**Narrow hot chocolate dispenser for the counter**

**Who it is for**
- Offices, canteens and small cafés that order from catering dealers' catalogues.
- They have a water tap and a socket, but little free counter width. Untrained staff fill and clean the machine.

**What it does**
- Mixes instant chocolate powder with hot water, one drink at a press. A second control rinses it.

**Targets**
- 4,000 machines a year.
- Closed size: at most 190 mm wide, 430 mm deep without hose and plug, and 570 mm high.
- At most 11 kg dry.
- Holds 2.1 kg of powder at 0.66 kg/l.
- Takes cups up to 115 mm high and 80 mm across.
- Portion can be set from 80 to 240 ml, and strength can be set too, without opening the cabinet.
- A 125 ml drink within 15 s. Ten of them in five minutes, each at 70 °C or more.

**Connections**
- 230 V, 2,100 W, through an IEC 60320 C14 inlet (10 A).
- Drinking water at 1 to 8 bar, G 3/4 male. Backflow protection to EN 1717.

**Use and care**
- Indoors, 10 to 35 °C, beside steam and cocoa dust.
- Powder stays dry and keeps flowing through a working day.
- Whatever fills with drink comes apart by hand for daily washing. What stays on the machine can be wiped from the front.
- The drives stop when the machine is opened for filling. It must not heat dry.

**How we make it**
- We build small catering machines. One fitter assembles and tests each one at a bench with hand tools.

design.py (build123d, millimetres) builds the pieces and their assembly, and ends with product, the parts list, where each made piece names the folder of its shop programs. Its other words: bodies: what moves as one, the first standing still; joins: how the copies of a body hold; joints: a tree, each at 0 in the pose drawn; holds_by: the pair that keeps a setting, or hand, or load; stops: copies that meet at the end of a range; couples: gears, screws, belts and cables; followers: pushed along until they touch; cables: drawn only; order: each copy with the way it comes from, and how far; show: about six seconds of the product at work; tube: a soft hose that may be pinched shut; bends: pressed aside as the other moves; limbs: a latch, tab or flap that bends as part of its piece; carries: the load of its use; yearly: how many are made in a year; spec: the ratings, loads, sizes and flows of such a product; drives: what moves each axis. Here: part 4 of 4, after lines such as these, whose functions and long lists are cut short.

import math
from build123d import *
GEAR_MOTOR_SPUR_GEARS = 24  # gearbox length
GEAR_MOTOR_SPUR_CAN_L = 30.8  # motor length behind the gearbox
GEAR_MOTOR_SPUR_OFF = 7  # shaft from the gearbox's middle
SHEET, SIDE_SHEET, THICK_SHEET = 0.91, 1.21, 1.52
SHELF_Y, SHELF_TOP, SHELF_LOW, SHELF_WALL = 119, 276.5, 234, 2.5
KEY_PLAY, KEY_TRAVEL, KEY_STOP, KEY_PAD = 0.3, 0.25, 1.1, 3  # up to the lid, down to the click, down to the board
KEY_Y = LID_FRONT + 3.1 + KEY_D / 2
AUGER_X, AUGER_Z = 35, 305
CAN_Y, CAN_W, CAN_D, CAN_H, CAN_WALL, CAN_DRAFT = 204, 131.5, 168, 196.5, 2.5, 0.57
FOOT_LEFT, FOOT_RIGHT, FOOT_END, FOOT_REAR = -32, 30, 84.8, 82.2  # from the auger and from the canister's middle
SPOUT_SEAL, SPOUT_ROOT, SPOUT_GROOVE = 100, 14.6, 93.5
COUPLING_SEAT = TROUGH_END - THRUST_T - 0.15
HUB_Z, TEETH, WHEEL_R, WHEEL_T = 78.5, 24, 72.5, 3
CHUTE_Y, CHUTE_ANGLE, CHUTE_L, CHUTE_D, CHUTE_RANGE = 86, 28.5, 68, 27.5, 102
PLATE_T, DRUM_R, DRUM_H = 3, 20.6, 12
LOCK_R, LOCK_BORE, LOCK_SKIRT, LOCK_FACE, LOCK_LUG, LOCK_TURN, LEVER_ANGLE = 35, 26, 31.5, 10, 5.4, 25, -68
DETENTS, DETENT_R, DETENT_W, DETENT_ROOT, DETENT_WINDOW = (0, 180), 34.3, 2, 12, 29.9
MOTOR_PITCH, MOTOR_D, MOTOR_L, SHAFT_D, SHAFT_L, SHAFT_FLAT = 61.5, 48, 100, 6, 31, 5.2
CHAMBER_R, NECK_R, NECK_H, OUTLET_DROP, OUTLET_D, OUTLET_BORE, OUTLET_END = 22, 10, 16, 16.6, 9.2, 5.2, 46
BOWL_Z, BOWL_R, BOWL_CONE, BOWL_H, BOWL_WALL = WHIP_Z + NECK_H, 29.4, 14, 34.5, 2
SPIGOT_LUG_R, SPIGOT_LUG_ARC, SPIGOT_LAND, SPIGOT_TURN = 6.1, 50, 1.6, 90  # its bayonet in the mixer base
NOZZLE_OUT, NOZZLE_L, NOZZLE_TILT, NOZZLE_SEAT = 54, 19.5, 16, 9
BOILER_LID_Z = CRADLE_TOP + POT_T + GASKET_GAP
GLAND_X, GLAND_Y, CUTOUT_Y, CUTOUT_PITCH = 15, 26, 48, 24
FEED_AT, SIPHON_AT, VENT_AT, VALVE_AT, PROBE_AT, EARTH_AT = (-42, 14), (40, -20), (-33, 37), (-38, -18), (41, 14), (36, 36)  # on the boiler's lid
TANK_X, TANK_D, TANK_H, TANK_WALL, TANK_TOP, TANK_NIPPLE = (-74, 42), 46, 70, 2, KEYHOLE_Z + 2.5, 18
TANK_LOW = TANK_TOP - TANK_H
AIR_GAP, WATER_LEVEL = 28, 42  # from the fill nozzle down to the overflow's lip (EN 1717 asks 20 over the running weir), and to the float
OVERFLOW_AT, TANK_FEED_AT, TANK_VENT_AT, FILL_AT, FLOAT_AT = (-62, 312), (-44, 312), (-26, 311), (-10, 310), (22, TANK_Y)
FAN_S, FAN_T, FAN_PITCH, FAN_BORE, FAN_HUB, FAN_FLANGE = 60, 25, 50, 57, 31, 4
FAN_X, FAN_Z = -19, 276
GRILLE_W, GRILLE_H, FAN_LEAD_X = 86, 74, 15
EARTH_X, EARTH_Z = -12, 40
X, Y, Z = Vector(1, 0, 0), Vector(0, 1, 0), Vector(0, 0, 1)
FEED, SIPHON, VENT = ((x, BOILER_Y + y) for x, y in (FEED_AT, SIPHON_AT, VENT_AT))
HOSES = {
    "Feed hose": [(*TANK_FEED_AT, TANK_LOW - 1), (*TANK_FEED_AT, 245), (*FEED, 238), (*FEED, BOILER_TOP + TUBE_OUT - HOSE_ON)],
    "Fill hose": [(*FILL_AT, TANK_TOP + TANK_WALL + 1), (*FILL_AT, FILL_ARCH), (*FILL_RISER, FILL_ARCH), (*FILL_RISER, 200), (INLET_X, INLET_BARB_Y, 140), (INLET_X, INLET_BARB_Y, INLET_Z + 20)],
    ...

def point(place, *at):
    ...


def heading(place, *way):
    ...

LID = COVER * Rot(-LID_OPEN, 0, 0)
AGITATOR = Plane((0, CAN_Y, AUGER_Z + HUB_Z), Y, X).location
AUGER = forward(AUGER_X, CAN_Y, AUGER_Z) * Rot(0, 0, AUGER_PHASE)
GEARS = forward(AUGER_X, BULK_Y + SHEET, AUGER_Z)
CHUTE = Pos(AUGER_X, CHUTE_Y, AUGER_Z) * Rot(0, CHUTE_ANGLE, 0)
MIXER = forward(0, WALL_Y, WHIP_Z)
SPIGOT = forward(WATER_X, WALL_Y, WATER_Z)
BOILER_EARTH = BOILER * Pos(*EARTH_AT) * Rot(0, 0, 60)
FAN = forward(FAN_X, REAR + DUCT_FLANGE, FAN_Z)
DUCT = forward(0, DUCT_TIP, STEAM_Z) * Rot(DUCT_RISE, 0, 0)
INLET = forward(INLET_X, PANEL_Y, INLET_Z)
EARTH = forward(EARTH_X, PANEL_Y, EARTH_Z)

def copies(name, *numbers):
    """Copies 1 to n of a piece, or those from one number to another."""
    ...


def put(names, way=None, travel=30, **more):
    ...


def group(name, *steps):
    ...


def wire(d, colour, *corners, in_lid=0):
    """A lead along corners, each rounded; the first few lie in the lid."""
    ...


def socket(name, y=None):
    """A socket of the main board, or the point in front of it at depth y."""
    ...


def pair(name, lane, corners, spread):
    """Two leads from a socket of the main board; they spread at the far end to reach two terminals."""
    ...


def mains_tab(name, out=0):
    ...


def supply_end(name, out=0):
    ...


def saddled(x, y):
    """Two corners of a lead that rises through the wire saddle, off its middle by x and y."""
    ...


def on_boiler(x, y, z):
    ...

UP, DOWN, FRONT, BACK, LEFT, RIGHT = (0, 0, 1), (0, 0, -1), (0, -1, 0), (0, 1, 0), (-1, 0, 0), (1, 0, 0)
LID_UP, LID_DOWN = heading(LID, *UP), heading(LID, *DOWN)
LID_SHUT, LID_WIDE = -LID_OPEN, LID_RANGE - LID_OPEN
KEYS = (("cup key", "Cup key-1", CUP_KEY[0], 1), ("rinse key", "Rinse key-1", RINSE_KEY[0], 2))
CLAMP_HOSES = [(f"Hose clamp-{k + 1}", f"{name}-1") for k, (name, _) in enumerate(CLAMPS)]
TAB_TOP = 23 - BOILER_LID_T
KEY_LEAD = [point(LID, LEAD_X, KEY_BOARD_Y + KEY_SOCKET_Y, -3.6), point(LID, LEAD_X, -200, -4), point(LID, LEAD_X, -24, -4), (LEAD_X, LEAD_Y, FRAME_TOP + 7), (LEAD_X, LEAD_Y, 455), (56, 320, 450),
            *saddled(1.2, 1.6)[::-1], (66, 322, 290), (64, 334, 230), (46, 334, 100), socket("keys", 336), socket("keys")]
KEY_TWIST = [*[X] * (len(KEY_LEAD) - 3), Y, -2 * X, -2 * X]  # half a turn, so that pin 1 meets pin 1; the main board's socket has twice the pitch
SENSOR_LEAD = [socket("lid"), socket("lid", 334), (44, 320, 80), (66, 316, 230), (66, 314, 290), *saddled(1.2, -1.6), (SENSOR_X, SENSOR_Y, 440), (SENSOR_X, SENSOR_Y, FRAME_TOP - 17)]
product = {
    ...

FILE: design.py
    "joints": [
        {"name": "lid", "type": "hinge", "on": "frame", "moves": "lid", "at": point(LID, 0, 0, 0), "axis": LEFT, "range": [LID_SHUT, LID_WIDE], "holds_by": ["Fixed leaf-1", "Moving leaf-1"]},
        *[{"name": name, "type": "slide", "on": "lid", "moves": name, "at": point(LID, x, KEY_Y, 0), "axis": LID_DOWN, "range": [-KEY_PLAY, KEY_TRAVEL],
           "holds_by": [f"Key switch-{k}", f"Switch button-{k}"]} for name, _, x, k in KEYS],
        {"name": "auger", "type": "hinge", "on": "frame", "moves": "auger", "at": point(AUGER, 0, 0, -COUPLING_SEAT - 5), "axis": BACK},
        {"name": "agitator", "type": "hinge", "on": "frame", "moves": "agitator", "at": point(AGITATOR, 0, 0, 0), "axis": RIGHT},
        {"name": "chute", "type": "hinge", "on": "frame", "moves": "chute", "at": point(AUGER, 0, 0, SPOUT_SEAL), "axis": BACK, "range": [0, CHUTE_RANGE], "holds_by": ["Spout ring-1", "Powder chute-1"]},
        {"name": "whipper", "type": "hinge", "on": "frame", "moves": "whipper", "at": point(MIXER, 0, 0, 0), "axis": BACK},
        {"name": "locking ring", "type": "hinge", "on": "frame", "moves": "locking ring", "at": point(MIXER, 0, 0, LOCK_LUG), "axis": FRONT, "range": [0, LOCK_TURN],
         "holds_by": ["Locking ring-1", "detent 1"]},  # at the far stop it comes off, with the chamber
        {"name": "fan", "type": "hinge", "on": "frame", "moves": "fan", "at": point(FAN, 0, 0, 10), "axis": FRONT},
    ],
    "stops": [
        {"joint": "lid", "at": LID_SHUT, "between": ["Lid-1", "Left panel-1"]},
        {"joint": "lid", "at": LID_WIDE, "between": ["Lid-1", "Top cover-1"]},
        *[{"joint": name, "at": -KEY_PLAY, "between": [cap, "Lid-1"]} for name, cap, _, _ in KEYS],
        *[{"joint": name, "at": KEY_TRAVEL, "between": [f"Switch button-{k}", f"Key switch-{k}"]} for name, _, _, k in KEYS],  # the pad then yields until the key meets the board
        *[{"joint": "chute", "at": at, "between": ["Powder chute-1", "Canister foot-1"]} for at in (0, CHUTE_RANGE)],
        *[{"joint": "locking ring", "at": at, "between": ["Locking ring-1", "Mixer base-1"]} for at in (0, LOCK_TURN)],
    ],
    "limbs": [{"name": f"detent {k}", "of": "Mixer base-1", "box": [[min(s * 30, s * 36), min(-s, s * DETENT_ROOT), -1], [max(s * 30, s * 36), max(-s, s * DETENT_ROOT), 6]],
               "at": point(MIXER, s * math.sqrt(DETENT_R**2 - DETENT_ROOT**2), s * DETENT_ROOT, PLATE_T / 2), "axis": FRONT, "range": [0, 3.5]} for k, s in ((1, 1), (2, -1))],
    "followers": [{"joint": f"detent {k}", "between": [f"detent {k}", "Locking ring-1"], "toward": -1} for k in (1, 2)],
    "bends": [["Sweep bar-1", "Canister-1"]],
    "couples": [{"follows": "agitator", "drive": "auger", "ratio": -1 / TEETH, "between": ["Agitator wheel-1", "Auger coil-1"]}],
    "drives": [
        {"joint": "auger", "by": ["Auger motor-1", "Auger motor shaft-1"], "rated": 0.35, "peak": 1.2, "speed": 600},
        {"joint": "whipper", "by": ["Whipper motor-1", "Whipper motor shaft-1"], "rated": 0.03, "peak": 0.14, "speed": 54000},
        {"joint": "fan", "by": ["Fan frame-1", "Fan rotor-1"], "rated": 0.002, "peak": 0.004, "speed": 27000},
    ],
    # 230 V, 9.1 A, from the fused and switched inlet: live through the main board's relay and the cut-out to the element (8.7 A), and to the power supply.
    # The element's leads are 1.5 mm2 with silicone insulation. The inlet is bought with its switch and fuse wired; the leads have push-on receptacles and plugs
    # Earth runs from the inlet to the rear panel's stud and on to the boiler's own stud, and to the power supply. Each other panel is earthed through two screws or more, on bare seats.
    # 24 V, 2.7 A of the power supply's 3.2, to the main board, whose low-side switches feed a pair of leads each: whipper motor (1.7 A, ramped up by PWM), auger motor (0.3 A, 1 A stalled),
    # outlet valve (0.25 A), fan (0.08 A) and inlet valve (0.25 A). No motor has a brake or an encoder: doses are timed.
    # 5 V, 0.05 A, from the board's regulator: controller, and the inputs of probe, float switch, both keys and the lid's Hall switch, which stops the drives when the lid is lifted.
    # The boiler is vented to the tank, 180 mm above its lid, so it is full whenever the float is up. Heating is enabled once the float has stayed up for 10 s, and holds 85 C.
    # A pour cannot empty the boiler, which lies below the spigot, so heating goes on through each pour and its refill; it is locked again if the float is down for 5 s with the outlet valve shut.
    # If the relay sticks, the cut-out on the wetted lid opens before the water boils. A fill that lasts too long shuts the inlet valve.
    "cables": [
        wire(2.8, "brown", mains_tab("live"), mains_tab("live", 14), socket("live in", 328), socket("live in")),
        wire(2.8, "brown", socket("live out"), socket("live out", 322), (61, 322, 190), on_boiler(5, CUTOUT_Y, 39), on_boiler(5, CUTOUT_Y, 18)),
        wire(2.8, "brown", on_boiler(-5, CUTOUT_Y, 18), on_boiler(-5, CUTOUT_Y, 37), on_boiler(-GLAND_X, GLAND_Y, 37), on_boiler(-GLAND_X, GLAND_Y, TAB_TOP)),
        wire(2.8, "blue", mains_tab("neutral"), mains_tab("neutral", 28), (52, 314, 186), on_boiler(GLAND_X, GLAND_Y, 35), on_boiler(GLAND_X, GLAND_Y, TAB_TOP)),
        wire(2.2, "brown", mains_tab("live"), mains_tab("live", 9), (74, 333, 60), (74, 333, supply_end("live")[2]), supply_end("live", 17), supply_end("live")),
        wire(2.2, "blue", mains_tab("neutral"), mains_tab("neutral", 12), (75, 329, 50), (75, 329, supply_end("neutral")[2]), supply_end("neutral", 17), supply_end("neutral")),
        wire(2.8, "green", mains_tab("earth"), mains_tab("earth", 14), (10, 336, 26), (10, 369, 26), (10, 369, EARTH_Z), point(EARTH, 18, 0, 2.3)),
        wire(2.8, "green", point(EARTH, -18, 0, 3.1), point(EARTH, -31, 0, 3.1), (-30, 352, 30), (-20, 312, 40), (-20, 307, 135), (60, 307, 135), point(BOILER_EARTH, 47, 0, 3.9),
             point(BOILER_EARTH, 18, 0, 3.9)),
        wire(2.2, "green", mains_tab("earth"), mains_tab("earth", 32), (73, 310, 56), (73, 325, supply_end("earth")[2]), supply_end("earth", 17), supply_end("earth")),
        *[wire(1.8, colour, Vector(socket("supply")) + X * s, Vector(socket("supply", 336)) + X * s, (68, 336 + s, supply_end(end)[2] - 18), (74, 338, supply_end(end)[2]), supply_end(end, 17), supply_end(end))
          for end, colour, s in (("plus", "red", -2), ("minus", "black", 2))],
        *pair("whipper", 316, [(24, 316, 202), (0, 285, 202), point(MIXER, 0, 14, -SHEET - MOTOR_L - 7)], (8, 0, 0)),
        *pair("auger", 330, [(40, 330, 160), (40, 330, 287), (AUGER_X, 357, 287), point(GEARS, 0, GEAR_MOTOR_SPUR_OFF - 1.5, -GEAR_MOTOR_SPUR_GEARS - GEAR_MOTOR_SPUR_CAN_L - 3)], (11, 0, 0)),
        *pair("fan", 334, [(34, 334, 175), (46, 334, 238), (46, 366, 238), (46, 366, 321), (FAN_X + FAN_LEAD_X, 369, 321), point(FAN, FAN_LEAD_X, FAN_S / 2 - 4.5, 7)], (1, 0, 0)),
        *pair("outlet", 322, [(-8, 322, 180), (-34, 296, 180), (-63, 268, 180), on_boiler(VALVE_AT[0] - 25, VALVE_AT[1] + 20, 54), on_boiler(VALVE_AT[0] - 25, VALVE_AT[1], 54), on_boiler(VALVE_AT[0] - 25, VALVE_AT[1], 36)], (0, 5, 0)),
        *pair("inlet", 331, [(-18, 331, 90), point(INLET, 36, 0, 41), point(INLET, 20, 0, 41)], (0, 0, 5)),
        *pair("probe", 324, [(10, 318, 65), (36, 310, 100), (41, 310, 178), on_boiler(*PROBE_AT, 27), on_boiler(*PROBE_AT, 11)], (1, 0, 0)),
        *pair("level", 330, [(30, 326, 80), (60, 322, 230), (60, 314, 295), *saddled(-2.3, 0), (52, 312, 436), (*FLOAT_AT, 436), (*FLOAT_AT, TANK_TOP + 10)], (0, 1, 0)),
        *[wire(1.2, colour, *[Vector(p) + X * shift for p in SENSOR_LEAD]) for colour, shift in (("red", -1.25), ("yellow", 0), ("black", 1.25))],
        *[wire(1.2, colour, *[Vector(p) + side * shift for p, side in zip(KEY_LEAD, KEY_TWIST)], in_lid=3) for colour, shift in (("white", 1.25), ("yellow", 0), ("black", -1.25))],  # 5 V, keys, ground
    ],
    "order": [
        put("Base-1"),
        put(copies("Rubber foot", 4), DOWN),
        put("Floor pan-1", UP),
        put(copies("Floor screw", 2), UP),
        group("wall", put("Recess wall-1"), put("Drain grommet-1", FRONT),
              put(["Whipper motor-1", "Whipper motor shaft-1"], BACK, 50), put(copies("Motor screw", 2), FRONT), put("Slinger-1", FRONT, 40),
              group("mixer base", put("Mixer base-1"), put("Shaft seal-1", FRONT), put("Chamber ring-1", FRONT)), put("@mixer base", FRONT, 40),
              put(copies("Mixer screw", 3), FRONT), put("Impeller-1", FRONT)),  # the motor screws are set with thread lock
        put("@wall", UP, 40),
        group("boiler", put("Boiler cradle-1"), put(copies("Clinch nut", 6), DOWN, 10), put("Boiler pot-1", UP, 130), put("Boiler jacket-1", DOWN, 125), put("Boiler gasket-1", UP), put(copies("Gasket spacer", 6), UP),
              group("boiler lid", put("Boiler lid-1"), put(copies("Dip tube", 2), DOWN), put([*copies("Weld stud", 2), "Vent stub-1", "Boiler earth stud-1"], UP), put("Outlet valve-1", UP), put("Valve nut-1", DOWN),
                    put("Temperature probe-1", UP, 55), put("Probe nut-1", DOWN, 50), put("Heating element-1", DOWN, 125), put(copies("Element nut", 2), UP),
                    put("Thermal cut-out-1", UP), put(copies("Cut-out nut", 2), UP), put("Earth seat-1", UP), put("Earth terminal-3", UP), put("Toothed washer-2", UP), put("Earth nut-2", UP)),
              put("@boiler lid", UP, 130), put(copies("Boiler screw", 6), UP)),
        put("@boiler", path=[[0, 0, 2], [0, 20, 0], [0, 0, 0.5], [0, 90, 0], [0, 0, 200]]),
        put(copies("Cradle screw", 4), DOWN),
        put("Whipper chamber-1", FRONT, 40),
        put("Locking ring-1", FRONT, 70, turn={"at": point(MIXER, 0, 0, 0), "axis": FRONT, "angle": LOCK_TURN}),
        put("Nozzle ring-1", FRONT), put("Nozzle-1", FRONT),
        group("bowl", put("Mixing bowl-1"), put("Bowl ring-1", DOWN)), put("@bowl", UP), put("Steam hood-1", UP),
        group("spigot", put("Water spigot-1"), put("Spigot ring-1", FRONT)), put("@spigot", BACK, turn={"at": point(SPIGOT, 0, 0, 0), "axis": BACK, "angle": SPIGOT_TURN}),
        group("bulkhead", put("Bulkhead-1"), put(["Auger motor-1", "Auger motor shaft-1"], BACK), put(copies("Gear washer", 3), FRONT), put(copies("Gear screw", 3), FRONT), put("Drive dog-1", FRONT),
              put("Lid sensor-1", UP), put("Lead grommet-1", UP), put("Wire saddle-1", BACK),
              group("tank", put("Tank lid-1"), put("Float switch-1", DOWN), put("Float nut-1", UP), put("Float tank-1", DOWN, 65), put(copies("Tank screw", 2), UP)),
              put("@tank", path=[[0, 0, 3.8], [0, 60, 0]])),
        put("Shelf-1", UP, 50), put(copies("Shelf screw", 2), UP),
        put("@bulkhead", BACK, 60), put(copies("Shelf screw", 3, 4), UP, 12),
        group("rear", put("Rear panel-1"), put([*copies("Standoff", 4), "Earth stud-1"], BACK), put("Mains inlet-1", BACK, 40),
              put("Earth terminal-1", FRONT), put("Earth terminal-2", FRONT), put("Toothed washer-1", FRONT), put("Earth nut-1", FRONT), put("Main board-1", FRONT), put(copies("Board screw", 4), FRONT),
              put("Power supply-1", FRONT), put(copies("Supply washer", 4), BACK), put(copies("Supply screw", 4), BACK), put("Inlet valve-1", FRONT), put(copies("Valve screw", 2), BACK)),
        put("@rear", BACK, 70),
        put("Steam duct-1", heading(DUCT, *DOWN), 270),
        group("fan", put("Fan grille-1"), put(["Fan frame-1", "Fan rotor-1"], FRONT), put(copies("Fan screw", 4), BACK)), put("@fan", BACK, 40), put(copies("Duct screw", 4), BACK),
        *[put(f"{name}-1", in_place="threaded") for name in HOSES],  # led through the cabinet and pushed on at both ends
        put([clamp for clamp, _ in CLAMP_HOSES], in_place="opened"),
        put("Left panel-1", LEFT), put(copies("Side screw", 8), LEFT), put("Right panel-1", RIGHT), put(copies("Side screw", 9, 16), RIGHT),
        put(copies("Cover catch", 4), FRONT),
        group("cover", put("Top cover-1"), put(copies("Hinge insert", 4), UP), put(copies("Fixed leaf", 2) + copies("Hinge pin", 2) + copies("Moving leaf", 2), UP), put(copies("Hinge screw", 4), UP)),
        put("@cover", UP, 40), put(copies("Cover screw", 4), UP), put("Filler plug-1", UP),
        group("lid", put("Lid-1"), put(copies("Hinge insert", 5, 8), LID_UP), put(["Lid magnet-1", "Cup key-1", "Rinse key-1"], LID_DOWN), put(copies("Key pad", 2), LID_DOWN),
              group("key board", put("Key board-1"), put(copies("Key switch", 2) + copies("Switch button", 2), LID_UP)),
              put("@key board", LID_DOWN), put("Lid liner-1", LID_DOWN), put(copies("Liner screw", 4), LID_DOWN)),
        put("@lid", heading(LID, *FRONT), 50), put(copies("Hinge screw", 5, 8), LID_UP),
        group("canister", put("Canister foot-1"), put("Dust seal-1", BACK),
              group("auger", put("Auger coupling-1"), put("Thrust washer-1", BACK), put("Auger coil-1", FRONT)), put("@auger", FRONT, 210), put("Circlip-1", BACK),
              put("Spout ring-1", FRONT), put("Canister-1", UP, 60),
              group("agitator", put("Agitator hub-1"), put("Sweep bar-1", DOWN, 100), put("Agitator wheel-1", RIGHT, 40), put("Wall wiper-1", RIGHT)),
              put("@agitator", UP, 200), put("Pivot plug-1", LEFT), put("Pivot plug-2", RIGHT), put("Canister lid-1", UP)),
        put("@canister", path=[[0, -22, 0], [0, 0, 8], [0, -230, 0]], turn={"at": [0, CAN_Y + FOOT_REAR, SHELF_TOP], "axis": LEFT, "angle": 0.76}),
        put("Powder chute-1", FRONT, 40, turn={"at": point(CHUTE, 0, 0, 0), "axis": BACK, "angle": 75}),
        put("Outlet collar-1", path=[heading(CHUTE, 0, 0, 28), [0, -130, 0]]),
        put("Drain plug-1", path=[[0, -22, 0], [-10, 0, 0], [0, -140, 0]]), put("Drip tray-1", path=[[0, 0, 25], [0, -150, 0]]), put("Cup grid-1", UP), put("Paper cup-1", path=[[0, 0, 8], [0, -130, 0]]),
    ],
    "show": [
        {"move": {"lid": LID_SHUT}, "seconds": 1},
        {"move": {"cup key": KEY_TRAVEL}, "seconds": 0.2},
        {"move": {"cup key": 0, "whipper": 720, "fan": 720}, "seconds": 0.3, "steady": True},
        {"move": {"auger": 2160, "whipper": 7200, "fan": 7200}, "seconds": 3.6, "steady": True},
        {"move": {"lid": 0, "chute": CHUTE_RANGE}, "seconds": 1},
        {"move": {"chute": 0}, "seconds": 0.6},
    ],
    "carries": [{"on": ["Canister-1"], "newtons": 22}, {"on": ["Cup grid-1"], "newtons": 5}],
    "spec": {"size": [170, 385, None], "grams": 9000, "volts": 230, "watts": 2100, "mates": [["Inlet valve-1", "G3/4"]], "hot": {"Heating element-1": 100},
             "flows": [{"of": "water", "bar": 0.05, "in": point(INLET, 0, 0, -10), "out": [*FILL_AT, TANK_TOP + 1], "bore": 4},  # behind the inlet valve the line is open to the air
                       {"of": "water", "bar": 0.03, "in": [*TANK_FEED_AT, TANK_LOW - 2], "out": point(SPIGOT, 0, 0, 12), "bore": 4},
                       {"of": "water", "bar": 0.03, "in": [*VENT, BOILER_LID_Z + 1], "out": [*TANK_VENT_AT, TANK_TOP - AIR_GAP], "bore": 4},
                       {"of": "water", "bar": 0.01, "in": [0, CHUTE_Y, BOWL_Z + 1], "out": point(MIXER, 0, 1.5 - OUTLET_DROP - NOZZLE_L, NOZZLE_OUT), "bore": 4}]},
}
